**Kick-off: automatic sewing and laser cutting cell**

Our garment customers sew a closed seam on one machine, then carry the part to a laser cutter to trim it. The cloth shifts between the two and the cut wanders off the seam. They want one cell that sews the contour and trims it while the part stays clamped. One operator loads and unloads by hand.

**Work**
- Largest part: a closed rectangular seam of 236 x 176 mm, trimmed all round 5 mm outside the seam. Stitches are 3 mm long. Smaller parts will follow.
- Cloth of 0.5 to 2 mm, up to 1 kg per load.
- Machine time per part: 40 s at most, from loaded to back with the operator.
- The laser must also cut loose pieces up to 220 x 220 mm, laid flat by hand without any clamp.

**Place**
- Floor space 2.6 x 1.7 m, including everything that stands beside the cell or sticks out of it. Lamps hang at 2.0 m.
- At most 1,000 kg. Two people must be able to roll it to another line.
- Supply: 380 V three-phase, 3.5 kW, and air at 0.4 to 0.6 MPa.
- Sewing workshop, with lint in the air all day.

**Safety**
- The operator reaches in every cycle. Dangerous motion must have stopped before a hand gets there, to ISO 13855.
- Laser light at the operator's place must stay below the IEC 60825-1 limit for the unprotected eye.
- Smoke must not drift into the room.

**Business**
- Five cells a year, built to order.
- Factory cost aim: USD 32,000 each.

Processes and suppliers are open. Please come back with a layout, the sums behind it, and a plain list of what is met, missed or still to be tested.

---

## What the cloth asks for

The trim line measures 246 x 186 mm. The seam is 824 mm long, or 275 stitches, and the cut is 864 mm long.

Stepping 3 mm while the needle is out sets the hardest load. At 1,250 stitches a minute a turn takes 48 ms, and for 174 degrees of it, or 23 ms, the needle is out and the foot is lifted. That asks 4 x 0.003 / 0.0232² = 22.3 m/s².

## One clamp, three stations

| Choice | Taken | Loses, and why |
|---|---|---|
| Stations | Loading, needle and laser in a row, 550 mm apart | A turntable still needs X and Y feed on top of it. In a row, the transfer axis is also the sewing X. |
| Transfer beam | Behind the jig, through the throat of a long-arm head | A beam in front stands between operator and jig. |
| Laser motion | Its own X and Y, 250 mm each | A fixed nozzle over the moving jig saves two axes, but can't cut loose pieces. |
| Laser source | 40 W glass CO2 tube, fixed at the rear, three mirrors | A tube on the gantry would have to move its water and high voltage too. |
| Front guard | Light curtain | A door adds a movement to every cycle. |
| Enclosure | Guard 1,360 mm high, screen and lamp above | A walk-in cabin doesn't fit under 2.0 m. |

The jig is 380 mm wide, so a 550 pitch leaves 170 between stations. The transfer stroke is 1,100. The feed arms pass 4 mm under the sewing arm.

## Holding cloth on both sides of a closed seam

Clamped only outside the seam, the middle of the cloth is free to lag at each step. A bridge to an inner clamp would cross the seam and shade the cut.

The inner clamp is therefore a loose aluminium island, drawn by eight magnets onto the lower plate. That plate is 1 mm ferritic 430 stainless, because 304 wouldn't hold a magnet. The groove between the clamps is 16 mm wide with the seam in its middle. The 8 mm foot keeps 4 mm on each side, and the beam keeps 3 mm from the outer plate, or 1.8 mm at the corners.

The lower island hangs on six spokes under the cloth, necked to 1.5 mm, half a stitch. The thread is trimmed before each neck, or it would tie the part to the plate.

The outer frame is pulled down by a 32 mm cylinder with a 16 mm rod: 603 mm² x 0.4 MPa = 241 N at the lowest air pressure.

## Axes

| Axis | Needs | Has |
|---|---|---|
| Transfer, 1,000 W, screw 20 x 20 | 56.4 kg (estimate, with screw and rotor inertia) x 22.3 = 1,258 N peak; x √(174/360) = 874 N RMS | 3.18 Nm x 2π x 0.9 / 0.020 m = 899 N, three times that briefly |
| Feed, 400 W, screw 16 x 10 | 12 kg x 22.3 = 268 N, plus rotor and screw | 718 N |
| Laser X and Y, 200 W, screw 16 x 10 | 15 kg x 5 m/s² = 75 N, plus rotor and screw | 362 N |

At 500 mm/s the transfer screw turns at 1,500 rpm. Angular contact pairs hold it square at both ends, so its limit, at 80% of the whirling speed, is about 21.9 x 10⁷ x 17.5 / 1,296² = 2,280 rpm. The tail pair slides in its bore as the screw warms.

Peak thrust of 2,700 N enters the base through one 5 mm dowel: 2,700 / 19.6 mm² = 138 MPa in shear, and 2,700 / (5 x 6) = 90 MPa on the aluminium. Each stitch reverses the load, so the fatigue of pin and hole has to be worked out.

## A flat datum without a casting

Five cells a year don't pay for patterns or moulds. The base is welded from 50 mm tube and carries a 15 mm steel deck on shims. Five seats, for the four pedestals and the sewing head, are milled into the deck in one set-up, so weld distortion in the base doesn't reach the transfer axis or the needle.

| Pieces | Material | Process |
|---|---|---|
| Base, guard and table frames | S235 tube | sawn, drilled, welded, powder coated |
| Deck | S235, 15 mm | laser cut, seats milled |
| Covers, cabinets, plenum | DC01, 2 mm | laser cut, bent, welded |
| Axis bases, end plates, carriages, arms | 6061-T6 | milled, some anodised |
| Table | 304, 4 mm | laser cut, reamed, countersunk |
| Lower jig | 430, 1 mm | laser cut, bent, reamed |
| Side and back panes | acrylic, 5 mm | laser cut |
| Gantry housing and cap | PA12 | sintered |
| Table pin and bush | C45, phosphor bronze | turned |

Sheet parts keep to square bends. Tube walls of 3 and 4 mm are too thin to tap for the frame screws, so they take rivet nuts.

The cost aim decides several things. The sewing head is bought whole. The laser is a glass tube. Laser X and Y share base, rails, screw and motor, and the housing is sintered because a mould would never pay back.

## Hands, light and smoke

ISO 13855 asks 2,000 mm/s x stopping time, and at least 100 mm. I estimate 45 ms for the axes, so 100 mm, and 70 ms for the head, so 140 mm. The needle is 246 mm behind the curtain. The jig at loading is 106 mm behind it, but only with the feed at mid-stroke, where the controller holds it. While sewing, the feed brings the jig's front edge within 18 mm of the curtain. A scanner covers the open top of the loading station, 306 mm above the feed arms. Its resolution takes 8 x (30 - 14) = 128 mm of that, which leaves 89 ms to stop; whether scanner and drives keep to it has to be worked out.

The beam runs enclosed from tube to nozzle, through a telescoping pipe and a bellows. A shroud surrounds the nozzle, and a stack of black baffles stands at the table edge. The front above the baffles is open, and a light curtain doesn't stop light.

Smoke is drawn down through a honeycomb into a filter and blower in the base. Glowing lint can follow it, so the extractor is bought with a spark trap before its filter. Its outlet still needs a heat switch that stops laser and blower; where it sits and how it is wired have to be worked out.

## Bought parts, cables and hoses

Bought: sewing head, tube and supply, chiller, extractor, servos, screws, guides, cylinders and safety devices. Four cable chains serve the moving axes. Cooling water enters through the left cover. The laser fires only with the guard loop and the water-flow loop closed.

## Assembly and service

1. Weld and coat the base; fit extractor, control panel and deck.
2. Mount the sewing head, then the table.
3. Build transfer, feed and jig on the bench, and slide them through the throat from the right.
4. Erect the laser stand, lower the guard over it, then add cabinets and panels.
5. Measure stopping times, align mirrors, sew a test part.

The honeycomb lifts out for cleaning, a hatch opens to the bobbin, and two side panes tip out by hand.

## Check against the brief

| Target | Verdict |
|---|---|
| Seam 236 x 176, trim 5 mm outside | Missed as a closed seam: the trimmed thread leaves a 3 mm gap at each of the six necks. Can the buyer accept them, or must we work out spokes that draw back one at a time as the needle passes? Met in travel: feed 200, laser 250 x 250. The shroud clears the rear clamp by 5 mm. Smaller parts need jig plates of their own. |
| Cloth 0.5 to 2 mm, 1 kg | To be tested. At 2 mm the island holds an estimated 17 N against 12 N needed. |
| 40 s | To be tested: sewing 13 s, cutting 6 s at 150 mm/s, moves 7 s, about 6 s for thread trims. |
| Loose pieces 220 x 220 | Met in travel. They lie 1.25 mm below the focus set for the jig, so edge quality is to be tested. |
| 2.6 x 1.7 m, under 2.0 m | Met: about 2.33 x 1.54 m with chiller, main switch and fan; 1.78 m high. |
| 1,000 kg, rolls | Mass met by estimate: 850 kg, on four 300 kg castors. The front hangs 500 mm over, so the load on each castor has to be worked out. Whether two people can push it is to be tested. The chiller has no castors, so it doesn't roll yet and needs some. |
| 3.5 kW | To be tested: 3.3 kW rated while sewing leaves 0.2 kW for the losses of 2.15 kW of motors and their drives, so the draw over a cycle must be worked out first. |
| Air 0.4 to 0.6 MPa | Met at the jig: 241 N at 0.4 hold 1 kg x 22.3 m/s² = 22 N from a friction of 0.09 up. The trimmer's 38 N are to be tested. |
| ISO 13855 | Missed while sewing: the jig's front edge comes within 18 mm of the curtain, where 100 is asked, so that station needs a fixed screen. The jig then comes within 52 mm of its own place at loading, so we must work out how the screen shuts it off without closing the loading station, and how the bobbin is reached. At loading the jig has 6 mm to spare, if the controller holds the feed at its middle and the axes stop within 53 ms. The 32 mm gap between table and curtain there lets a hand through and needs a kerb; how it keeps clear of the jig at the feed's front end has to be worked out. A safety switch must stop the drives if the feed leaves its middle there; how it lets the feed run while sewing has to be worked out too. The left panes are missed too: the laser's gantry runs about 50 mm behind them, where 1,600 mm/s x 45 ms asks 72, so they need guard locks. The stopping times are to be tested. |
| Laser light | Missed: the front is open. It needs an interlocked acrylic screen, which opens for loose pieces. The side towards the loading station needs one too, with a shutter across the jig's way that closes before the laser fires. We must work out where the screens find room beside curtain, baffles and posts, and how the shutter closes round the transfer beam. What light still gets out is then to be tested. |
| Smoke | Missed: the extractor has only a carbon filter, which lets fine smoke through to the room, so it needs a particle filter too. How well the honeycomb draws the smoke down is to be tested, and so is whether the spark trap stops glowing lint. |
| Lint | Missed at the drives: their air slots have no filter and need one. The rest is to be tested: guide blocks have wipers, but the screws lie open and need wiping and greasing by hand. |
| USD 32,000 | Not costed: quotes and shop hours have to be summed before release. |

The model that follows doesn't have the screens, the shutter, the loading station's kerb, the feed's safety switch, the heat switch, the panes' locks, the chiller's castors, the extractor's particle filter or the drives' air filter yet. They hold up its release, and so does the buyer's answer on the spokes.

The transfer motor has only 3% in hand at 1,250 stitches a minute, on an estimated mass and without friction, so its load has to be worked out in full. At 1,000 it falls to 559 N, and sewing takes 3.3 s more. Faster sewing means feeding while the needle is in the cloth, which needs a sewing trial.

design.py (build123d, millimetres) builds the pieces and their assembly, and ends with product, the parts list, where each made piece names the folder of its shop programs. Its other words: bodies: what moves as one, the first standing still; joins: how the copies of a body hold; joints: a tree, each at 0 in the pose drawn; stops: copies that meet at the end of a range; loops: pins that close a linkage; couples: gears, screws, belts and cables; cables: drawn only; order: each copy with the way it comes from, and how far; show: about six seconds of the product at work; along: threaded on before the wire is fixed; carries: the load of its use; yearly: how many are made in a year; spec: the ratings, loads, sizes and flows of such a product; drives: what moves each axis; tools: tool points with their payload. Part 1 of 8:

FILE: design.py
"""Automatic sewing and laser cutting cell: one jig travels from the loading station under a sewing head and on to a CO2 laser."""

import math
from collections import defaultdict, namedtuple
from contextlib import contextmanager
from types import SimpleNamespace as Sizes

from build123d import *


# Frame. X runs from the left face, Y from the base's front face.
LENGTH, DEPTH, OVERHANG, HEIGHT = 1900, 800, 500, 1780
POST, RAIL_H = 50, 60
BASE_WALL, GUARD_WALL = 4, 3
BASE_Z, SILL_Z, ROOF_Z = 90, 630, 1360
SHEET, PANE, CAP, LUG_T, GAP = 2, 5, 3, 5, 3
FLOOR_T, DECK_T, PAD_T, TAB_T = 3, 15, 10, 6
SHIM = 2  # peeled or packed to fit at assembly
MID = POST / 2
SPAN, BAY, SIDE = LENGTH - 2 * POST, DEPTH - 2 * POST, DEPTH + OVERHANG - 2 * CAP
UNDER_SILL, UNDER_ROOF = SILL_Z - RAIL_H, ROOF_Z - RAIL_H
LOW_Z, RAIL_Z, BEAM_Z = BASE_Z + MID, SILL_Z - RAIL_H / 2, ROOF_Z - RAIL_H / 2
FLOOR_Z, DECK_Z = BASE_Z + POST + FLOOR_T, SILL_Z + SHIM + DECK_T
LEG_H, STILE_H, POST_H = UNDER_SILL - BASE_Z, UNDER_SILL - BASE_Z - POST, UNDER_ROOF - SILL_Z
FLOOR_BEARERS, DECK_BEARERS = (MID, 650, 1250, LENGTH - MID), (150, 765, 1135, 1750)
CABINET_STILES, DOOR_STILE = (700, 1035), 1085
DECK_W, DECK_D = 1790, 745
SEAT_DEPTH, SEAT_MARGIN, SEAT_R = 1, 5, 6  # the deck's milled seats
SEAT_Z = DECK_Z - SEAT_DEPTH
CASTOR_X, CASTOR_Y, CASTOR_PLATE, CASTOR_HOLES = 205, 45, 100, 72
FOOT_D, FOOT_THREAD, PLUG_T, PLUG_OUT = 100, 16, 16, 4
NICHE_X, NICHE_Y = 333, 150
COVER_W, COVER_H, COVER_Z = 790, 470, 330
REAR_COVER_W, REAR_PANE_W, UPPER_H, UPPER_Z = 934, 628, 740, 970

# Guard
MULLION_Y, ROOF_X, ROOF_BAR_X = 390, 1015, 555
REAR_MULLIONS = (634, 1266)
BAYS = {"Front pane": (POST - OVERHANG, 0), "Guard door": (POST, MULLION_Y), "Rear pane": (MULLION_Y + POST, DEPTH - POST)}
ROOFS = {"Laser roof": (5, ROOF_BAR_X - 1, -488, 24), "Needle roof": (ROOF_BAR_X + 1, ROOF_X - 5, -488, 24),
         "Left rear roof": (5, ROOF_X - MID - 1, 26, 788), "Right rear roof": (ROOF_X - MID + 1, LENGTH - 5, 26, 788)}
PANE_Z, PANE_H = (SILL_Z + UNDER_ROOF) / 2, POST_H - 8
PULL_W, PULL_H, PULL_INSET, CLIP_INSET = 38, 104, 55, 27
HINGE_T, HINGE_RISE, HINGE_HOLES, HINGE_SPREAD = 14, 6, (15, 18), 270
WING_W, WING_Y, WING_SPLIT = 518, -236, 795
CURTAIN_Y, CURTAIN_Z, CURTAIN_H = -486, 1062, 420
STOP_BOX, STOP_BOX_D, WING_BOX_Y, WING_STOP_Z, PIN_BOX_Z, ROOF_STOP_Y = 68, 54, -448, 980, 900, -400
SWITCH_AT, WING_GRIPS = (480, 900), ((90, 535), (115, 548))
JUNCTION_AT, STRIP_X, STRIP_Y, STRIP_L, STRIP_CLIPS = (348, 1238), 1400, 14, 440, (20, 80, 250)
PLUG_HOLE, HOOD_PLUG_HOLE = 6, 16
SHIELD_W, SHIELD_TABS, SHIELD_TAB_H = 80, (843, 1058, 1273), 44
PARTITION_Z, PARTITION_H, PILLAR_D, PILLAR_H = 1086, 264, 50, 210
RECESS_Y, RECESS_W, RECESS_H, WIDE_PILLAR, NARROW_PILLAR = -140, 112, 160, 80, 40
OILER_W, OILER_H, OILER_D, OILER_Z, OILER_EYE = 104, 92, 42, 1136, (58, 15)
SCANNER_Z = 1235
RING_D, RING_L, RING_AT, RING_TURN = 250, 84, (1778, -540, 555), -29
RING_THROAT, RING_BRIDGE = 204, (-14, 0)

# Front cabinet, doors and screen case
LOW_X, LOW_W, LOW_D, LOW_Z0, LOW_H = 867.5, 385, 345, 108, 278
HIGH_X, HIGH_W, HIGH_D, HIGH_H, NECK_D, NECK_H = 855, 330, 220, 398, 115, 224
STEP_Z = LOW_Z0 + LOW_H
RIM, VENT, VENT_CUT, VENT_Y, VENT_Z = 20, 160, 125, -220, 625
TRAY_W, TRAY_D, TRAY_H = 190, 140, 18
NECK_PORT, SMALL_HOLE = (-22, 580), 12
LATCH_CUT, LATCH_X, LATCH_Z = 36, 138, 50
DOOR_W, DOOR_H, DOOR_Z = 365, 392, 339
LOCK_INSET, LOCK_L, LOCK_SQUARE, CAM_L = 62, 24, 8, 45
CASE_X, CASE_W, CASE_D, CASE_H = 1590, 300, 146, 312
CASE_Z = UNDER_ROOF + CASE_H / 2
SCREEN_W, SCREEN_H, SCREEN_UP = 230, 165, 45
BUTTON_HOLE = 22.5  # IEC 60947-5-1, 22 mm
BUTTONS = [(x, y) for y in (-68, -114) for x in (-81, -27, 27, 81)]

# Table and stations
TABLE_Z, TABLE_T, TABLE_W, TABLE_FRONT, TABLE_BACK = 820, 4, 1786, -489, 32
BAR, BAR_WALL, BAR_L = 30, 4, 460
BAR_Z = TABLE_Z - TABLE_T - BAR / 2
NEEDLE_X, WORK_Y, STATION = LENGTH / 2, -240, 550
LASER_X, LOAD_X = NEEDLE_X - STATION, NEEDLE_X + STATION
LASER_Y = WORK_Y + 30  # keeps the gantry 100 behind the light curtain
TABLE_BARS, TABLE_LEGS, TABLE_RAIL_L = (80, 850, 1050, 1380, 1820), (250, 850, 1050, 1690), 808
LEDGE_X, LEDGE_Y = (86, 1020), -516
BAFFLE_W, BAFFLE_D, BAFFLE_LEGS, BAFFLE_T, BAFFLE_BOLTS = 230, 214, (112, 25), 6, ((14, 14), (216, 14), (64, 194))
SPARK_H, SPARK_LOW, SPARK_X = 42, 14, (24, 106)
UPRIGHT, UPRIGHT_Y, UPRIGHT_TOP, UPRIGHTS = 25, -422.5, 1175, {"Sensor post": 398, "Slim upright": 788}
KERB_X, KERB_H, SOLE_H, SOLE_L, TIE_H, TIE_D, TIE_X = 322, 12, 15, 110, 10, 15, 10
UPRIGHT_Z, TIE_Z = TABLE_Z + KERB_H + SOLE_H, UPRIGHT_TOP - TIE_H / 2
BAR_LIGHT_L, BAR_LIGHT_Z = 250, 976
STRUT_D, STRUT_Z, STRUT_RUN, STRUT_ANGLE = 16, 676, 300, 17
GRID_W, GRID_D, GRID_BARS, GRID_CORE, GRID_CELL = 320, 280, 150, 258, 19
PLENUM_W, PLENUM_D, PLENUM_Z = 266, 290, 726
PIN_OFF, PIN_D, PIN_L, PIN_STROKE, BUSH_D = 176, 8, 40, 10, 12
PIN_PLAY, PIN_STUD, TOMMY_D, TOMMY_Z, BUSH_PRESS, BUSH_FLANGE = 0.05, 7, 2.5, 6, 0.05, 18
NEEDLE_PLATE, BED_SCREWS, HATCH_W, HATCH_D, HATCH_Y = (60, 80), (-73, 73), 200, 110, -110

# Linear axes. Guides to ISO 12090, ball nuts to DIN 69051, servo flanges of 60 and 80 square
AXIS_T, SCREW_H, END_GAP, BUFFER_H, FLOAT, LIMIT_AT = 25, 7, 12, 6, 0.5, 20
NUT_SHIM, DATUM_H, GREASE_HOLE = 1, 3, 8
BASE_DOWEL, SLOT_L, SLOT_W, SLOT_DEPTH, END_DOWEL_Y = 90, 10, 5.02, 8.5, -SCREW_H - 17
SMALL = Sizes(name="15", rail=15, rail_h=15, rail_bolt=4, rail_sunk=5.3, gauge=48, height=28, block_w=34, block_l=61, block_holes=(13, 13), block_at=32, half=63,
              channel=60, channel_d=15, screw=16, lead=10, nut=28, nut_l=47, flange=48, flats=40, nut_circle=38, bolt=5, housing_l=30, housing_w=54, housing_holes=(9, 21),
              journal=12, bearing=28, bearing_w=8, tail=10, tail_bearing=26, seat=63, end=10, coupling=30, coupling_l=35, coupling_at=7, cap_holes=(15, 14), cap_bolt=3,
              plate_w=120, plate_t=12, end_bolt=38, end_dowel=52, motor=60, pilot=50, motor_circle=70, motor_bolt=4, shaft=14, shaft_l=30,
              buffer=38, nipple=6, nipple_l=5.3, nipple_h=20, nipples_out=True, tail_pair=False, tail_t=12)
LARGE = Sizes(name="20", rail=20, rail_h=17.5, rail_bolt=5, rail_sunk=8.5, gauge=57, height=30, block_w=44, block_l=77, block_holes=(18, 16), block_at=84, half=123,
              channel=70, channel_d=17, screw=20, lead=20, nut=36, nut_l=57, flange=58, flats=44, nut_circle=47, bolt=6, housing_l=40, housing_w=66, housing_holes=(12, 26),
              journal=15, bearing=32, bearing_w=9, tail=15, tail_bearing=32, seat=74, end=12, coupling=40, coupling_l=50, coupling_at=4, cap_holes=(18, 15), cap_bolt=4,
              plate_w=160, plate_t=15, end_bolt=47, end_dowel=70, motor=80, pilot=70, motor_circle=90, motor_bolt=5, shaft=19, shaft_l=35,
              buffer=45, nipple=8, nipple_l=12, nipple_h=24, nipples_out=False, tail_pair=True, tail_t=20)
AXIS_SPEED, LOCK_THREAD = 500, 12
RAIL_PITCH, NUT_FLANGE, MOTOR_FLANGE, CAP_T, NIP, DOWEL, PRESS, SENSOR_BOX = 60, 10, 7, 3, 0.2, 5, 0.03, 40
TRANSFER = Sizes(name="Transfer", size=LARGE, stroke=2 * STATION, watts=1000, torque=3.18, motor_l=150)
FEED = Sizes(name="Feed", size=SMALL, stroke=200, watts=400, torque=1.27, motor_l=116)
LASER = Sizes(name="Laser", size=SMALL, stroke=250, watts=200, torque=0.64, motor_l=96)
for each in (TRANSFER, FEED, LASER):
    each.length = each.stroke + 2 * (each.size.half + END_GAP)

# Transfer, feed and jig
TRANSFER_Y, FEED_Y, BEAM_DOWEL_Y = 180, 272, 156
PEDESTALS, PEDESTAL_Y, PEDESTAL_W, PEDESTAL_T, PEDESTAL_EAR = (360, 750, 1150, 1540), 210, 250, 20, 28
FEED_Z = TABLE_Z + 2 * AXIS_T + LARGE.height
FEED_WING, CARRIAGE_W, CARRIAGE_T = 120, 136, 12
JIG_W, JIG_FRONT, JIG_BACK = 380, 140, 190
GROOVE, GROOVE_R, SPOKE_W, SPOKE_NECK, SPOKE_X, TRIAL_HOLE = 16, 6, 8, 1.5, 60, 40  # the plates are templates, cut to suit the part; their groove takes the foot and the beam
SEAM, TRIM = (236, 176), (246, 186)
ISLAND, JIG_WINDOW = [size - GROOVE for size in SEAM], [size + GROOVE for size in SEAM]
MAGNET_D, MAGNET_H, MAGNET_POCKET, MAGNET_DEPTH, MAGNET_X, MAGNET_Y = 15, 2, 15.25, 2.1, 95, 65
MAGNETS = [(x, y) for x in (-MAGNET_X, 0, MAGNET_X) for y in (-MAGNET_Y, 0, MAGNET_Y) if x or y]
ISLAND_PINS, ISLAND_PIN_HOLE, ISLAND_PIN_MOUTH = [(-40, -40), (40, 40)], 4.5, 9
FINGER_HOLES, FINGER_D, FINGER_REBATE, FINGER_ROOM = [(-75, 33), (75, -33)], 25, 36, 4
TAPE_L, TAPE_W, TAPE_X, TAPE_EDGE, GLIDE_T, GRIP_T, HEEL_Y = 180, 19, 95, 2, 0.25, 0.5, 155
GRIP_X, GRIP_Y = [(size + TAPE_W) / 2 + TAPE_EDGE for size in JIG_WINDOW]
GRIPS = [Pos(x, y) for x in (-TAPE_X, TAPE_X) for y in (-GRIP_Y, GRIP_Y)] + [Pos(x, 0) * Rot(0, 0, 90) for x in (-GRIP_X, GRIP_X)]
GLIDES = GRIPS + [Pos(x, HEEL_Y) for x in (-TAPE_X, TAPE_X)] + [Pos(0, y) for y in (-MAGNET_Y, MAGNET_Y)]
JIG_Z, LOWER_T, UPPER_T, JIG_LIFT = TABLE_Z + GLIDE_T, 1, 6, 30
UPPER_SET, UPPER_SET_Y = 1, 60  # the upper plate is bent nose down and lies flat when shut, so that it presses the cloth at the front too
UPPER_JIG_Z = JIG_Z + LOWER_T + GRIP_T
JIG_PINS = [(x, y) for x in (-PIN_OFF, PIN_OFF) for y in (-90, 90)]
CARRIAGE_Z = FEED_Z + SMALL.height + CARRIAGE_T
JIG_BAR_W, JIG_BAR_T, JIG_BAR_Z, STRIP_T, STRIP_Z, ARM_T, WEB_AT = 280, 16, 823, 4, 834, 20, 56
CYLINDER_W, CYLINDER_D, CYLINDER_H, CYLINDER_Z, CYLINDER_PLATE, CYLINDER_HOLES, CYLINDER_HOLES_Z = 112, 48, 67, 824, 10, (20, 11), 44
CYLINDER_RODS, CYLINDER_PORTS = [(x, 0) for x in (-39, 0, 39)], ((16, 58), (4, 14), (-8, 36))
CYLINDER_Y = WORK_Y + JIG_BACK - TAB_T - CYLINDER_D / 2
CHAIN_W, CHAIN_H, CHAIN_PITCH, CHAIN_Y, CHAIN_ARM = 30, 18, 16, 297, 85
FEED_CHAIN_X, FEED_CHAIN_Y = 108, 345
TRANSFER_CHAIN = Sizes(name="Transfer", w=CHAIN_W, h=CHAIN_H, pitch=CHAIN_PITCH, reach=64, rise=FEED_Z + CAP - TABLE_Z - SHEET, run=TRANSFER.stroke + 52)
LASER_CHAIN = Sizes(name="Laser", w=CHAIN_W, h=CHAIN_H, pitch=CHAIN_PITCH, reach=96, rise=68, run=LASER.stroke + 54)
FEED_CHAIN = Sizes(name="Feed", w=20, h=10, pitch=10, reach=110, rise=CARRIAGE_Z - FEED_Z, run=FEED.stroke + 50)

# Feed arms, their cheek and the clamp. Outlines are (Y, Z, corner radius).
ARM_OUTLINE = ((-103, 862, 3), (-26, 862, 5), (-14, 913, 14), (150, 921, 200), (380, 921, 3), (342, 938, 40), (314, 938, 40), (215, 956, 300), (20, 956, 200),
               (-62, 936, 70), (-103, 880, 20))
CHEEK_OUTLINE = ((100, 878, 2), (345, 878, 3), (345, 908, 25), (308, 936, 40), (230, 932, 120), (160, 904, 150), (100, 894, 3))
CLAMP_W, CLAMP_H, CLAMP_T, CLAMP_CROWN, CLAMP_SCREWS = 356, 44, 15, (45, 95), (-165, -105, 105, 165)
CLAMP_Y, CLAMP_TOP = CYLINDER_Y - CYLINDER_D / 2 - 1, CYLINDER_Z + CYLINDER_H + 1 + CYLINDER_PLATE

# Laser
STAND_X, STAND_Y, STAND_Z, STAND_END = 135, 95, 1000, 640
COLUMN_W, COLUMN_PLATE, COLUMN_BOLTS = 30, (44, 96), [(0, -33), (0, 33)]
HEAD_OFF, HEAD_SHIFT, GANTRY_SHIFT, GANTRY_T = 115, 118, -110, 15
HEAD_X, HEAD_Y = LASER_X + HEAD_SHIFT, LASER_Y + GANTRY_SHIFT
GANTRY_Y, PAD_Y = HEAD_Y + HEAD_OFF, LASER_Y + HEAD_OFF
GANTRY_Z = STAND_Z + AXIS_T + SMALL.height + GANTRY_T
HEAD_Z = GANTRY_Z + AXIS_T + SMALL.height + GANTRY_T
CHAIN_OFF, GANTRY_TAIL = 103, 175
RAY_X, RAY_Z, TUBE_Y, TUBE_X, TUBE_L, TUBE_D = 110, 1165, 645, 165, 700, 50
SHELF_X, SHELF_W, SHELF_D, LEAD_Y, TERMINALS = 474, 808, 200, 590, (12, TUBE_L - 12)
TUBE_COVER_L, TUBE_COVER_W, TUBE_COVER_H = TUBE_L + 16, 146, 138
MIRROR_H, MIRROR_BOLTS, BENDER, SPIGOT_D, SPIGOT_L, SPIGOT_BORE = 35, ((-28, 28), (28, -28)), 44, 21.9, 22, 16
PIPE_D, PIPE_Y, PIPE_L, SLEEVE_D, SLEEVE_L, PIPE_WALL, BELLOWS_D = 32, -45, 665, 25, 310, 1.5, 30
PIPE_LEGS = {"Long pipe leg": (285, STAND_Z), "Short pipe leg": (553, GANTRY_Z)}
HOUSING_W, HOUSING_L, HOUSING_H, HOUSING_AT, HOUSING_R, HOUSING_CROWN, HOUSING_WALL = 128, 276, 78, (10, 68), 48, 30, 2.5
HOUSING_SCREWS = [(22, -80), (46, -80)]
TURRET_W, TURRET_L, TURRET_Y, TURRET_Z, TURRET_SLOT = 68, 100, 128, 122, 38
TURRET_CAP, TURRET_CROWN, TURRET_SCREWS = 20, (60, 44), [(-26, 41), (26, 41)]
INSERT_D, INSERT_L = 5.6, 10
HOOD, HOOD_H, HOOD_AT, HOOD_TILT, HOOD_WINDOW, HOSE_D = 50, 70, (208, -435, 998), 16, 25, 16
HOOD_SCREWS, CAMERA_SCREWS, CAMERA_AT = [(-10, 20), (7, 20)], [(-15, 0), (15, 0)], (4, 12, -12)
GLAND_RISE, CUFF_L, BARB_L = 38, 46, 24
HANGER_X, LEAD_BOX, LEAD_BOX_AT, LEAD_GLAND = 235, (100, 40, 34), (322, 1026), (4, -22, 52)
LENS_D, LENS_T, FOCUS = 18, 2, 50.8
LENS_Z = JIG_Z + LOWER_T + FOCUS
LENS_TUBE_D, LENS_TUBE_BORE, LENS_TUBE_Z, NOZZLE_L, NOZZLE_THREAD = 32, 22, 902, 36, 20
NOZZLE_D, NOZZLE_CUP, NOZZLE_TIP, NOZZLE_JET = 26, 14, 7, 3
SHROUD_D, SHROUD_H, SHROUD_BRIM, SHROUD_HUB, SHROUD_BORE, NOSE_D = 44, 14, 4, 30, 16, 15.9
NOZZLE_BORES = ((NOZZLE_THREAD - 1, 0), (14, -16), (8, -30))
FOCUS_AT, FOCUS_RANGE, WAIST_D = 50, (0, 13), 19
WAIST = (FOCUS_AT - 2 - FOCUS_RANGE[1], FOCUS_AT + 2 - FOCUS_RANGE[0])
BARREL_L, BARREL_BORE, BARREL_NOSE, BARREL_PLAY, MIRROR_POST_D = 70, 15, 13, 0.3, 16

# Services
CHILLER_X, CHILLER_Y, CHILLER_W, CHILLER_D, CHILLER_H, CHILLER_Z = -165, 340, 290, 560, 440, 35
CHILLER_FAN_X, CHILLER_FANS, CHILLER_FAN_D, CHILLER_PORTS, FLOW_SWITCH = 4, (130, 295), 150, ((-62, -12, 28), (0, -62, 28)), (-14, 72)
CHILLER_BAND, CHILLER_MESH = ((-104, 46), (-10, 46), (140, 100), (140, 136)), ((-10, 46), (140, 46), (140, 100))
EXTRACTOR_X, EXTRACTOR_Y, DRUM_D, DRUM_H, DUCT_D, DUCT_Z, DUCT_BEND = 470, 260, 260, 185, 50, 756, 100
EXHAUST_X, EXHAUST_Z, EXHAUST_D = 795, 430, 100
BULKHEADS, AIR_OUTLET, COVER_GLAND = ((185, 170), (190, 215)), (215, 400), (100, 185)
REGULATOR_AT, INLET_AT, CHILLER_GLAND, FLOW_GLAND = (215, 460), (225, 235), (250, 290), (250, 320)
GUN_X, GUN_Y, GUN_EYE = -22, 35, 17
ROOF_PORT, GROMMET_HOLE = (1690, 85), 28
PENDANT_X, PENDANT_Y, PENDANT_Z, PENDANT_W, PENDANT_H = 1690, 126, 1012, 80, 156
CRADLE_W, CRADLE_D, CRADLE_Z, CRADLE_H, WINDER_X, WINDER_Z = 100, 36, 914, 86, 1746, 866
PANEL_X, PANEL_Y, PANEL_W, PANEL_T = 1480, 300, 720, 4
DRIVES_X, DRIVE_Z, DIN_ROWS, DUCT_ROW, DUCT_H = (1215, 1285, 1355, 1425), 450, (215, 450), 328, 40
BOARD_X, BOARD_W, BOARD_H, BOARD_T, BOARD_HOLES = 1775, 80, 60, 1.6, (35, 25)
EARTH_AT, WALL_X, WALL_WAYS = (1810, 170), 1114, ((50, 215, 140, 155), (50, 105, 558, 575), (480, 630, 525, 575))
FLOOR_WAY, TOP_WAY, AIR_WAY, AIR_HOLE, WATER_HOLE = 149, 563, (430, 255), 16, 20  # the wall's slots are 12 high, too low for a hand
TRUNK_Y, TRUNK_W, HEADER_Y, FAN_GRIP, PEDAL_GRIP, AIR_INLET = 555, 142, 6, (1765, 554), (1150, 140), (215, 468)
DECK_SLOT, DECK_PORT, DECK_EARTH, TRUNK_Z = (1560, 400), (250, 570), (1770, 500), 540

# Sewing head, from the needle hole
ARM_Z, CRANK, LINK, HOOK_Z, HOOK_LAG = 185, 19.75, 50, -26, 44
FOOT_LIFT, FOOT_GAP, FOOT_HOP, NEEDLE_IN, STITCH = 20, 1.5, 2, (107, 253), 3
TAKE_UP_X, TAKE_UP_Y, TAKE_UP_EYE, ECCENTRIC_D, ECCENTRIC = -32, 33, 63, 36, 9
HEAD_FOOT, HEAD_FOOT_Y, HEAD_DOWELS = (260, 620), 630, ((115, -260), (115, 260))
ARM_ROWS = ((210, 80, 224), (238, 86, 230), (266, 102, 245), (294, 110, 251))  # the shoulder: Y, width, top
ARM_UNDER, HEAD_TOP, HEAD_R, FACE_Y, CONE_AT, THREAD_EYE = 140, 230, 20, -36, (0, 420, 256), (28, 262, 260)
ARM_COVER, ARM_COVER_AT, OIL_PLUGS = (158, 66), (134, 177), ((176, 193), (176, 155), (84, 196), (84, 168), (66, 186))
TRIMMER_AT, TRIMMER_Y, TRIMMER_PORT, TRIMMER_STROKE = (60, -50), (95, 145), 135, 12
THROAT, COLUMN, BELT_Y = 835, 100, 875
ARM_PULLEY, HOOK_PULLEY = 46.9, 23  # T5, 30 and 15 teeth

# Metric screws: pitch, clearance hole, counterbore, cap head, button head, key, nut across flats, nut height
Thread = namedtuple("Thread", "pitch clear counterbore head button key flats nut")
METRIC = {3: Thread(0.5, 3.4, 6.5, 5.5, 5.7, 2.5, 5.5, 2.4), 4: Thread(0.7, 4.5, 8, 7, 7.6, 3, 7, 3.2), 5: Thread(0.8, 5.5, 10, 8.5, 9.5, 4, 8, 4.7),
          6: Thread(1, 6.6, 11, 10, 10.5, 5, 10, 5.2), 8: Thread(1.25, 9, 15, 13, 14, 6, 13, 6.8)}

FLANGES, WIDE = {4: 9.4, 5: 11.8, 6: 13.6, 8: 17.8}, 1.5  # ISO 7380-2 heads, over holes of 1.5 d that take up a weldment's error
RIVET_NUTS = {4: (6, 10, 5), 5: (7, 12, 6.5), 6: (9, 14, 7.5), 8: (11, 16, 9.5)}  # hole, length, length of thread

UP, DOWN, LEFT, RIGHT, FRONT, BACK = (0, 0, 1), (0, 0, -1), (-1, 0, 0), (1, 0, 0), (0, -1, 0), (0, 1, 0)
ACROSS = {UP: RIGHT, DOWN: RIGHT, FRONT: RIGHT, BACK: LEFT, LEFT: FRONT, RIGHT: BACK}
IN_FACE = (Align.CENTER, Align.CENTER, Align.MAX)


# Layout. Each copy is placed once, in the order of assembly. A screw pattern also gives its holes to the pieces that it joins.

Bore = namedtuple("Bore", "kind place d depth")
PLACES, BORES, BODY, JOINS, STEPS = defaultdict(list), defaultdict(list), {}, [], [[]]
JOINTS, COUPLES, DRIVES, STOPS, GROUPS = [], [], [], [], {}


def at(x, y, z, facing=UP, across=None):
    """A place whose own Z points the way that it faces."""
    return Location(Plane((x, y, z), x_dir=across or ACROSS[facing], z_dir=facing))


def spot(place, x=0, y=0, z=0):
    return [round(v, 3) for v in (place * Pos(x, y, z)).position]


def heading(place, way=UP):
    return [round(v, 4) for v in (place * Pos(*way)).position - place.position]


def corners(x, y):
    return [(i * x, j * y) for i in (-1, 1) for j in (-1, 1)]


def diagonal(circle):
    return corners(*[round(circle / 2 * math.cos(math.radians(45)), 2)] * 2)


def place_of(copy):
    piece, _, number = copy.rpartition("-")
    return PLACES[piece][int(number) - 1]


def copies(piece, *places, body="frame"):
    names = [f"{piece}-{len(PLACES[piece]) + k + 1}" for k in range(len(places))]
    PLACES[piece] += places
    BODY.update(dict.fromkeys(names, body))
    return names


def step(names, way, travel=100, **more):
    STEPS[-1].append({"put": list(names), **(more or {"from": way, "travel": travel})})
    return names


def put(piece, *places, way=None, travel=100, body="frame", **joined):
    """One step of assembly. The other words are joins, each with the copies that it is made to."""
    names = step(copies(piece, *places, body=body), way or heading(places[0]), travel)
    JOINS.extend([name, other, kind] for kind, others in joined.items() for name in names for other in others)
    return names


def brought(done):
    """The copies that a step brings."""
    return {copy for name in done.get("put", ()) for copy in GROUPS.get(name, [name])}


@contextmanager
def aside(name, way, travel=100, **more):
    """What is built on the bench, and then goes in as one."""
    STEPS.append([])
    yield
    steps = STEPS.pop()
    GROUPS["@" + name] = set().union(*map(brought, steps))
    STEPS[-1].append({"group": name, "steps": steps})
    step(["@" + name], way, travel, **more)


def bore(names, kind, place, d, depth):
    for name in names:
        BORES[name.rpartition("-")[0]].append(Bore(kind, place_of(name).inverse() * place, d, depth))


def rivet_nuts(d, wall, mouths, hosts):
    """Threads for a wall that is thinner than the screw, set as soon as that wall is coated and in place."""
    names, hole = copies(f"Rivet nut M{d} grip {wall}", *mouths, body=BODY[hosts[0]]), RIVET_NUTS[d][0]
    for name, mouth in zip(names, mouths):
        host = min(hosts, key=lambda tube: math.hypot(*spot(place_of(tube).inverse() * mouth)[:2]))
        bore([host], "clear", mouth, hole, wall)
        bore([host], "countersink", mouth, hole + 1, 0.5)
        JOINS.append([name, host, "stake"])
    steps, setting = STEPS[-1], {"put": names, "from": heading(mouths[0]), "travel": 30}
    last = max(k for k, done in enumerate(steps) if brought(done) & set(hosts))
    if steps[last]["put"][0] in GROUPS:
        steps[last - 1]["steps"].append(setting)
    else:
        steps.insert(last + 1, setting)


def bolt(kind, d, length, face, points, grip, through, into=(), sunk=0, blind=False, behind=5, wall=0):
    """Screws at points on a face, through a grip into tapped pieces, into rivet nuts in a thin wall, or else into lock nuts."""
    thread, seats, body = METRIC[d], [face * Pos(x, y) for x, y in points], BODY[(into or through)[0]]
    for seat in seats:
        bore(through, "clear", seat, WIDE * d if kind == "Flange" else thread.clear, grip)
        if sunk:
            bore(through[:1], "counterbore", seat, thread.counterbore, sunk)
        if kind == "Countersunk":
            bore(through[:1], "countersink", seat, 2.25 * d, (2.25 * d - thread.clear) / 2)
        if not wall:
            bore(into, "blind" if blind else "tapped", seat * Pos(0, 0, -grip), d, math.ceil(length + sunk - grip + 2 * thread.pitch) if blind else 16)
    if wall:
        rivet_nuts(d, wall, [seat * Pos(0, 0, -grip) for seat in seats], into)
    put(f"{kind} screw M{d}x{length}", *[seat * Pos(0, 0, -sunk) for seat in seats], travel=length + sunk + behind, body=body)
    if not into:
        for piece, depth in ((f"Washer M{d}", grip), (f"Nylon insert nut M{d}", grip + 1)):
            put(piece, *[seat * at(0, 0, -depth, DOWN) for seat in seats], travel=10 + behind, body=body)


def earth(place, host):
    """A stud of its own, welded on a spot that the coat leaves bare, with a ring terminal, a toothed washer and a nut."""
    put("Earth stud", place, body=BODY[host], weld=[host])
    for piece, z in (("Earth lug", 0.8), ("Toothed washer", 1.8), ("Nut M6", 2.5)):
        put(piece, place * Pos(0, 0, z), body=BODY[host])


def dowel(face, points, thickness, through, into, thin=0, slotted=False):
    """Pins pressed half way into a face, for the piece that slips on next. Without a thickness, its holes are blind; a thin plate is reamed through.
    A slotted piece takes the first pin in a hole and the second in a slot of its own, which points to the first."""
    seats = [face * Pos(x, y) for x, y in points]
    for seat in seats:
        bore(into, "reamed" if thin else "dowel", seat, DOWEL - PRESS, thin or 9)
    for seat in seats[:1] if slotted else seats:
        if thickness:
            bore(through, "reamed", seat * Pos(0, 0, thickness), DOWEL, thickness)
        else:
            bore(through, "dowel", seat * at(0, 0, 0, DOWN), DOWEL, 9)
    put("Dowel", *[seat * Pos(0, 0, -8) for seat in seats], travel=20, body=BODY[into[0]], press=into)


def plugs(host, wall, *places, piece="Hole plug", d=PLUG_HOLE):
    for place in places:
        bore([host], "clear", place, d, wall)
    put(piece, *places, travel=20, body=BODY[host], press=[host])


def hinge(name, door, colour, places, thickness, catch, **more):
    """Two hinges on a door, and its joint. Each place lies over the gap, with its X toward the post."""
    fixed, moving = copies(f"{colour} hinge leaf", *places), copies(f"{colour} hinge flap", *places, body=name)
    for place, leaf, flap in zip(places, fixed, moving):
        step([leaf, flap], heading(place))
        bolt("Cap", 5, 20, place * Pos(0, 0, HINGE_T), corners(*HINGE_HOLES)[:2], HINGE_T + thickness, [flap] + door, sunk=6)
    JOINTS.append({"name": name, "type": "hinge", "on": "frame", "moves": name, "at": spot(places[0], z=HINGE_RISE), "axis": heading(places[0], BACK), "range": [0, 90], **more})
    STOPS.extend([{"joint": name, "at": 0, "between": catch}, {"joint": name, "at": 90, "between": [moving[0], fixed[0]]}])
    return fixed


def hang(leaves, post, wall):
    for leaf in leaves:
        bolt("Cap", 5, 20, place_of(leaf) * Pos(0, 0, HINGE_T), corners(*HINGE_HOLES)[2:], HINGE_T, [leaf], [post], sunk=6, wall=wall)


def lay_base():
    """The base is MIG welded and then coated; feet and castors go on from below."""
    with aside("base", UP):
        front = put("Front bottom rail", at(POST, MID, LOW_Z, RIGHT), way=UP)
        legs = put("Left leg", at(MID, MID, BASE_Z), way=LEFT, weld=front) + put("Right leg", at(LENGTH - MID, MID, BASE_Z), way=RIGHT, weld=front)
        bearers = [put("Floor bearer", at(x, POST, LOW_Z, BACK), weld=to)[0] for x, to in zip(FLOOR_BEARERS, (legs[:1], front, front, legs[1:]))]
        rear = put("Rear bottom rail", at(POST, DEPTH - MID, LOW_Z, RIGHT), way=BACK, weld=bearers[1:3])
        legs += put("Rear leg", at(MID, DEPTH - MID, BASE_Z), way=LEFT, weld=rear + bearers[:1])
        legs += put("Rear leg", at(LENGTH - MID, DEPTH - MID, BASE_Z, UP, FRONT), way=RIGHT, weld=rear + bearers[3:])
        for leg in legs:
            put("Foot plate", place_of(leg) * Pos(0, 0, -PLUG_OUT), way=DOWN, weld=[leg])
        for rail, y in ((front, CASTOR_Y), (rear, DEPTH - CASTOR_Y)):
            put("Castor plate", *[at(x, y, BASE_Z - PAD_T) for x in (CASTOR_X, LENGTH - CASTOR_X)], way=DOWN, weld=rail)
        stiles = put("Cabinet stile", *[at(x, MID, BASE_Z + POST) for x in CABINET_STILES], weld=front)
        stiles += put("Door stile", at(DOOR_STILE, MID, BASE_Z + POST), weld=front)
        rear_stile = put("Rear stile", at(LENGTH / 2, DEPTH - MID, BASE_Z + POST), weld=rear)
        stiles += put("Lock bar", at((DOOR_STILE + MID + LENGTH - POST) / 2, LOCK_L, BASE_Z + POST, FRONT), way=UP, weld=front)
        floor = put("Floor", at(LENGTH / 2, DEPTH / 2, BASE_Z + POST), travel=500, weld=bearers)
        put("Niche wall", at(POST, 0, FLOOR_Z), travel=500, weld=floor)
        put("Compartment wall", at(WALL_X, 0, 0, RIGHT), way=UP, travel=500, weld=floor)
        rails = put("Front top rail", at(POST, MID, RAIL_Z, RIGHT), way=UP, weld=stiles) + put("Rear top rail", at(POST, DEPTH - MID, RAIL_Z, RIGHT), way=UP, weld=rear_stile)
        put("Deck bearer", *[at(x, POST, RAIL_Z, BACK) for x in DECK_BEARERS], way=UP, weld=rails)
        put("Trunk tray", at(0, TRUNK_Y, TRUNK_Z - 6), way=LEFT, travel=1200, weld=["Deck bearer-1", "Deck bearer-2"])
        put("Door header", at(0, HEADER_Y + SHEET, 0, FRONT), weld=rails[:1] + stiles[2:3] + legs[1:2])
        for side, x, under in (("Left", MID, legs[::2]), ("Right", LENGTH - MID, legs[1::2])):
            sill = put(f"{side} sill", at(x, CAP - OVERHANG, RAIL_Z, BACK), way=UP, weld=under + rails)
            put("Tube cap", at(x, CAP - OVERHANG, RAIL_Z, FRONT), weld=sill)
            put("Tube cap", at(x, DEPTH - CAP, RAIL_Z, BACK), weld=sill)
        for k, plate in enumerate(PLACES["Foot plate"], 1):
            bore([f"Foot plate-{k}"], "tapped", plate * Pos(0, 0, PLUG_T), FOOT_THREAD, PLUG_T)
            with aside(f"foot {k}", DOWN):
                sole = plate * Pos(0, 0, PLUG_OUT - BASE_Z)
                step(copies("Levelling foot", sole) + copies("Foot sleeve", sole), UP)
                put("Foot nut", plate * at(0, 0, 0, DOWN), way=UP)
        for k, plate in enumerate(PLACES["Castor plate"], 1):
            fork = copies("Castor fork", plate)
            step(fork + copies("Castor wheel", plate), DOWN)
            bolt("Cap", 8, 12, plate * at(0, 0, -4, DOWN), corners(CASTOR_HOLES / 2, CASTOR_HOLES / 2), 4, fork, [f"Castor plate-{k}"])


def lay_services():
    """Extractor, control panel and inlets, and the deck over them."""
    put("Wall grommet", at(WALL_X, *AIR_WAY, LEFT), snap=["Compartment wall-1"])
    extractor = step(copies("Fume extractor", at(EXTRACTOR_X, EXTRACTOR_Y, FLOOR_Z)), BACK, path=[[0, 200, 0], [-100, 0, 0], [0, 600, 0]])
    bolt("Button", 6, 20, place_of(extractor[0]) * Pos(90, 0, 4), corners(140, 152), 4, extractor, ["Floor-1"], wall=FLOOR_T)
    face = at(0, PANEL_Y, 0, FRONT)
    with aside("control panel", BACK, 800):
        panel = put("Control plate", at(PANEL_X, PANEL_Y, FLOOR_Z))
        for x, axis in zip(DRIVES_X, (LASER, LASER, FEED, TRANSFER)):
            drive = put(f"{axis.name} servo drive", face * Pos(x, DRIVE_Z))
            bolt("Button", 4, 8, face * Pos(x, DRIVE_Z, 3), [(0, -84), (0, 84)], 3, drive, panel)
        for piece, x, z, pitch in (("Long DIN rail", 1500, DIN_ROWS[0], 280), ("Short DIN rail", 1595, DIN_ROWS[1], 120), ("Wiring duct", PANEL_X, DUCT_ROW, 300)):
            bolt("Button", 4, 8, face * Pos(x, z, 1), [(-pitch, 0), (0, 0), (pitch, 0)], 1, put(piece, face * Pos(x, z)), panel)
        for piece, x in (("Circuit breaker", 1250), ("Circuit breaker", 1310), ("Contactor", 1375), ("Contactor", 1430), ("Power supply", 1525), ("Fuse block", 1608),
                         ("Terminal row", 1700)):
            put(piece, face * Pos(x, DIN_ROWS[0], 7.5), way=RIGHT, travel=700, clamp=["Long DIN rail-1"])
        for piece, x in (("PLC", 1565), ("Safety relay", 1691)):
            put(piece, face * Pos(x, DIN_ROWS[1], 7.5), way=RIGHT, travel=500, clamp=["Short DIN rail-1"])
        bolt("Button", 4, 8, face * Pos(1165, DIN_ROWS[0] + 5, 3), [(0, -54), (0, 54)], 3, put("Mains filter", face * Pos(1165, DIN_ROWS[0] + 5)), panel)
        seats = [face * Pos(BOARD_X + x, DIN_ROWS[1] + y) for x, y in corners(*BOARD_HOLES)]
        for seat in seats:
            bore(panel, "tapped", seat, 3, PANEL_T)
        spacers = put("Board spacer", *seats, travel=20)
        board = put("Interlock board", face * Pos(BOARD_X, DIN_ROWS[1], 10))
        for seat, spacer in zip(seats, spacers):
            bolt("Cap", 3, 6, seat * Pos(0, 0, 10 + BOARD_T), [(0, 0)], BOARD_T, board, [spacer], blind=True)
    bolt("Flange", 6, 20, at(PANEL_X, PANEL_Y + 25, FLOOR_Z + PANEL_T), [(-300, 0), (0, 0), (320, 0)], PANEL_T, panel, ["Floor-1"], wall=FLOOR_T)
    put("Shim washer", *[at(x, PANEL_Y + 25, UNDER_SILL - SHIM) for x in DECK_BEARERS[2:]], way=BACK, travel=600)
    bolt("Flange", 6, 20, at(0, PANEL_Y + 25, UNDER_SILL - SHIM - PANEL_T, DOWN), [(x, 0) for x in DECK_BEARERS[2:]], PANEL_T + SHIM, panel,
          ["Deck bearer-3", "Deck bearer-4"], wall=BASE_WALL)
    earth(at(*EARTH_AT, FLOOR_Z), "Floor-1")
    put("Floor cord grip", at(*PEDAL_GRIP, FLOOR_Z), snap=["Floor-1"])
    put("Cord grip", at(FAN_GRIP[0], HEADER_Y, FAN_GRIP[1], FRONT), snap=["Door header-1"])
    for pieces, (x, z), holes in ((("Air regulator", "Shut-off lever"), REGULATOR_AT, [(-34, 38), (34, 38)]), (("Mains inlet",), INLET_AT, corners(36, 36))):
        unit = step([copies(piece, at(x, NICHE_Y, z, FRONT))[0] for piece in pieces], FRONT, 250)
        bolt("Button", 4, 16, at(x, NICHE_Y - 5, z, FRONT), holes, 5, unit[:1], ["Niche wall-1"], wall=SHEET)
    put("Mains plug", place_of("Mains inlet-1") * Pos(0, 0, 25) * Rot(20, 0, 0), travel=60, press=["Mains inlet-1"])  # plugged in by hand and held by its lid's catch
    put("Leg shim", *[at(x, y, SILL_Z) for x in DECK_BEARERS for y in (MID, 400, 720)])  # packed until the deck's seats lie in one plane
    deck, grip = put("Deck", at(LENGTH / 2, 0, DECK_Z - DECK_T)), DECK_T + SHIM
    bolt("Flange", 8, 35, at(0, 0, DECK_Z), [(x, y) for x in DECK_BEARERS for y in (400, 720)], grip, deck, [f"Deck bearer-{k}" for k in range(1, 5)], wall=BASE_WALL)
    bolt("Flange", 8, 35, at(0, MID, DECK_Z), [(x, 0) for x in DECK_BEARERS], grip, deck, ["Front top rail-1"], wall=BASE_WALL)
    place = at(*DECK_EARTH, DECK_Z, UP, LEFT)
    put("Earth lug", place)
    put("Toothed washer", place * Pos(0, 0, 1))
    bolt("Cap", 6, 16, place * Pos(0, 0, 1.7), [(0, 0)], 1.7, [], deck)
    put("Suction duct", at(EXTRACTOR_X, EXTRACTOR_Y, DUCT_Z), travel=250, clamp=extractor)
    put("Exhaust duct", at(EXHAUST_X, EXTRACTOR_Y + 175, EXHAUST_Z, BACK), travel=400, clamp=extractor)
    for piece, x, y, holes in (("Laser supply", 440, 460, corners(108, 45)), ("Valve manifold", 1300, 560, corners(62, 20))):
        bolt("Cap", 5, 12, at(x, y, DECK_Z + 3), holes, 3, put(piece, at(x, y, DECK_Z)), deck)

def lay_sewing_head():
    place = at(NEEDLE_X, WORK_Y, TABLE_Z)
    parts = dict.fromkeys(("Sewing body", "Face cover", "Oil window", "Needle plate", "Thread tensioner", "Sewing motor", "Foot motor", "Hook belt", "Trimmer cylinder"), "frame")
    parts.update({"Arm shaft": "arm shaft", "Needle link": "needle link", "Needle bar": "needle", "Take-up lever": "take-up", "Hook shaft": "hook", "Presser foot": "presser foot",
                  "Trimmer knife": "trimmer"})
    head, seat = [copies(piece, place, body=body)[0] for piece, body in parts.items()], at(NEEDLE_X, WORK_Y + HEAD_FOOT_Y, SEAT_Z)
    dowel(seat, HEAD_DOWELS, 12, head[:1], ["Deck-1"], slotted=True)
    head += copies("Oil window", place * Pos(-2, 135, -8)) + copies("Oil plug", *[place * at(-47, y, z, LEFT) for y, z in OIL_PLUGS])
    step(head, UP, 300)
    bolt("Cap", 8, 25, seat * Pos(0, 0, 12), corners(115, 290), 12, head[:1], ["Deck-1"])
    put("Thread cone", place * Pos(*CONE_AT), rests=["Sewing body-1"])
    JOINTS.extend([
        {"name": "arm shaft", "type": "hinge", "on": "frame", "moves": "arm shaft", "at": spot(place, 0, 60, ARM_Z), "axis": BACK, "after": {"presser foot": -FOOT_LIFT}},
        {"name": "needle link", "type": "hinge", "on": "arm shaft", "moves": "needle link", "at": spot(place, 0, 10, ARM_Z + CRANK), "axis": BACK},
        {"name": "needle", "type": "slide", "on": "frame", "moves": "needle", "at": spot(place, z=90), "axis": UP, "range": [-2 * CRANK, 0]},
        {"name": "take-up", "type": "hinge", "on": "frame", "moves": "take-up", "at": spot(place, TAKE_UP_X, TAKE_UP_Y, ARM_Z), "axis": BACK, "range": [-16.5, 16.5]},
        {"name": "hook", "type": "hinge", "on": "frame", "moves": "hook", "at": spot(place, 0, 60, HOOK_Z), "axis": BACK},
        {"name": "presser foot", "type": "slide", "on": "frame", "moves": "presser foot", "at": spot(place, -14, -22, 90), "axis": UP, "range": [-FOOT_LIFT, 0]},
        {"name": "trimmer", "type": "slide", "on": "frame", "moves": "trimmer", "at": spot(place, -TRIMMER_AT[0], TRIMMER_Y[0], TRIMMER_AT[1]), "axis": FRONT, "range": [0, TRIMMER_STROKE]}])
    COUPLES.append({"follows": "hook", "drive": "arm shaft", "between": ["Hook shaft-1", "Arm shaft-1"], "belt": "Hook belt-1"})
    DRIVES.extend([{"joint": "arm shaft", "by": ["Sewing motor-1", "Arm shaft-1"], "rated": 2.39, "peak": 7.1, "speed": 2500 * 6},
                   {"joint": "presser foot", "by": ["Foot motor-1", "Presser foot-1"], "rated": 15, "peak": 45, "speed": 800},
                   {"joint": "trimmer", "by": ["Trimmer cylinder-1", "Trimmer knife-1"], "rated": 38, "peak": 60, "speed": 200}])  # 12 bore, less its return spring


def lay_table():
    """A welded frame with its strut, the plenum, the pin unit and the stainless top."""
    edge, front_y, under = POST + SHIM + LUG_T, MID - OVERHANG, BAR_Z - BAR / 2
    pin_x, pin_z = LOAD_X + PIN_OFF, TABLE_Z - 1 - PIN_L
    put("Leg shim", *[at(x, 37, DECK_Z) for x in TABLE_LEGS])
    put("Shim washer", *[at(NEEDLE_X + x, WORK_Y - 20, TABLE_Z - TABLE_T - SHIM) for x in BED_SCREWS], way=FRONT)
    with aside("table frame", FRONT, 600):
        front = put("Table front rail", at(edge, front_y, BAR_Z, RIGHT), way=UP)
        xs = {"Table bar": TABLE_BARS, "Grid bar": (LASER_X - GRID_BARS, LASER_X + GRID_BARS), "Pin bar": (pin_x + 35 + SHIM,)}
        bars = [bar for piece in xs for bar in put(piece, *[at(x, -BAR_L, BAR_Z, BACK) for x in xs[piece]], weld=front)]
        for start in (edge, LENGTH - edge - TABLE_RAIL_L):
            rail = put("Table rear rail", at(start, BAR / 2, BAR_Z, RIGHT), way=BACK, weld=[bar for bar in bars if 0 < spot(place_of(bar))[0] - start < TABLE_RAIL_L])
            for x in (x for x in TABLE_LEGS if 0 < x - start < TABLE_RAIL_L):
                put("Leg foot", at(x, 33, DECK_Z + SHIM), way=DOWN, weld=put("Table leg", at(x, BAR / 2, DECK_Z + SHIM + TAB_T), way=DOWN, weld=rail))
        put("Table tab", at(edge, front_y, under - 5, LEFT), weld=front)
        put("Table tab", at(LENGTH - edge, front_y, under - 5, RIGHT), weld=front)
        lug = put("Strut lug", at(edge + STRUT_RUN, front_y, under - 18, RIGHT), way=DOWN, weld=front)
        strut = put("Strut", at(edge, front_y, STRUT_Z) * Rot(0, 90 - STRUT_ANGLE, 0), way=FRONT, weld=lug)
        put("Table tab", at(edge, front_y, STRUT_Z - 4, LEFT), weld=strut)
        with aside("plenum", DOWN, 200):
            pan = put("Plenum pan", at(LASER_X, LASER_Y, PLENUM_Z))
            put("Plenum front", at(LASER_X, LASER_Y - PLENUM_D / 2, PLENUM_Z, FRONT), weld=pan)
            back = put("Plenum back", at(LASER_X, LASER_Y + PLENUM_D / 2, PLENUM_Z, BACK), weld=pan)
            put("Plenum spigot", at(EXTRACTOR_X, LASER_Y + PLENUM_D / 2 + SHEET, DUCT_Z, BACK), weld=back)
        bolt("Button", 4, 8, at(LASER_X, LASER_Y, under - SHEET, DOWN), corners(GRID_BARS, 90), SHEET, pan, ["Grid bar-1", "Grid bar-2"])
        bracket = put("Pin bracket", at(pin_x + 20, WORK_Y, pin_z - 12, LEFT), way=DOWN)
        put("Shim washer", *[at(pin_x + 20, WORK_Y + y, BAR_Z, RIGHT) for y in (-26, 26)], way=UP)
        bolt("Flange", 4, 12, at(pin_x + 14, WORK_Y, BAR_Z, LEFT), [(-26, 0), (26, 0)], TAB_T + SHIM, bracket, ["Pin bar-1"])
        cylinder, rod = copies("Pin cylinder", at(pin_x, WORK_Y, pin_z)), copies("Pin piston", at(pin_x, WORK_Y, pin_z), body="table pin")
        step(cylinder + rod, DOWN, 200)
        bolt("Cap", 4, 35, at(pin_x - 14, WORK_Y, pin_z - 51, LEFT), [(-15, 0), (15, 0)], 28, cylinder, bracket)
        bore(rod, "tapped", at(pin_x, WORK_Y, pin_z), 5, 9)
        put("Table pin", at(pin_x, WORK_Y, pin_z), body="table pin")  # with threadlocker
    JOINS.append(["Suction duct-1", "Plenum spigot-1", "clamp"])
    for k, x in enumerate(TABLE_LEGS, 1):
        bolt("Flange", 6, 20, at(x, 55, DECK_Z + SHIM + TAB_T), [(0, 0)], TAB_T + SHIM, [f"Leg foot-{k}"], ["Deck-1"])
    with aside("table top", UP, path=[[0, 0, 13], [0, -700, 0]]):
        table = put("Table", at(NEEDLE_X, WORK_Y, TABLE_Z - TABLE_T))
        bore(table, "reamed", at(pin_x, WORK_Y, TABLE_Z), BUSH_D, TABLE_T)
        put("Pin bush", at(pin_x, WORK_Y, TABLE_Z - TABLE_T), way=DOWN, press=table)
    bolt("Countersunk", 4, 10, at(0, WORK_Y, TABLE_Z), [(x, y) for row in xs.values() for x in row for y in (-180, 200)], TABLE_T, table, bars)
    bolt("Countersunk", 4, 16, at(NEEDLE_X, WORK_Y - 20, TABLE_Z), [(x, 0) for x in BED_SCREWS], TABLE_T + SHIM, table, ["Sewing body-1"], blind=True)
    JOINS.extend(["Bobbin hatch-1", bar, "rests"] for bar in bars[1:3])
    put("Bobbin hatch", at(NEEDLE_X, WORK_Y + HATCH_Y, TABLE_Z - TABLE_T))
    put("Cutting grid", at(LASER_X, LASER_Y, TABLE_Z - TABLE_T), rests=["Grid bar-1", "Grid bar-2"])  # lifts out, to clear the plenum
    JOINTS.append({"name": "table pin", "type": "slide", "on": "frame", "moves": "table pin", "at": [pin_x, WORK_Y, pin_z], "axis": UP, "range": [0, PIN_STROKE]})
    DRIVES.append({"joint": "table pin", "by": cylinder + rod, "rated": 80, "peak": 120, "speed": 100})
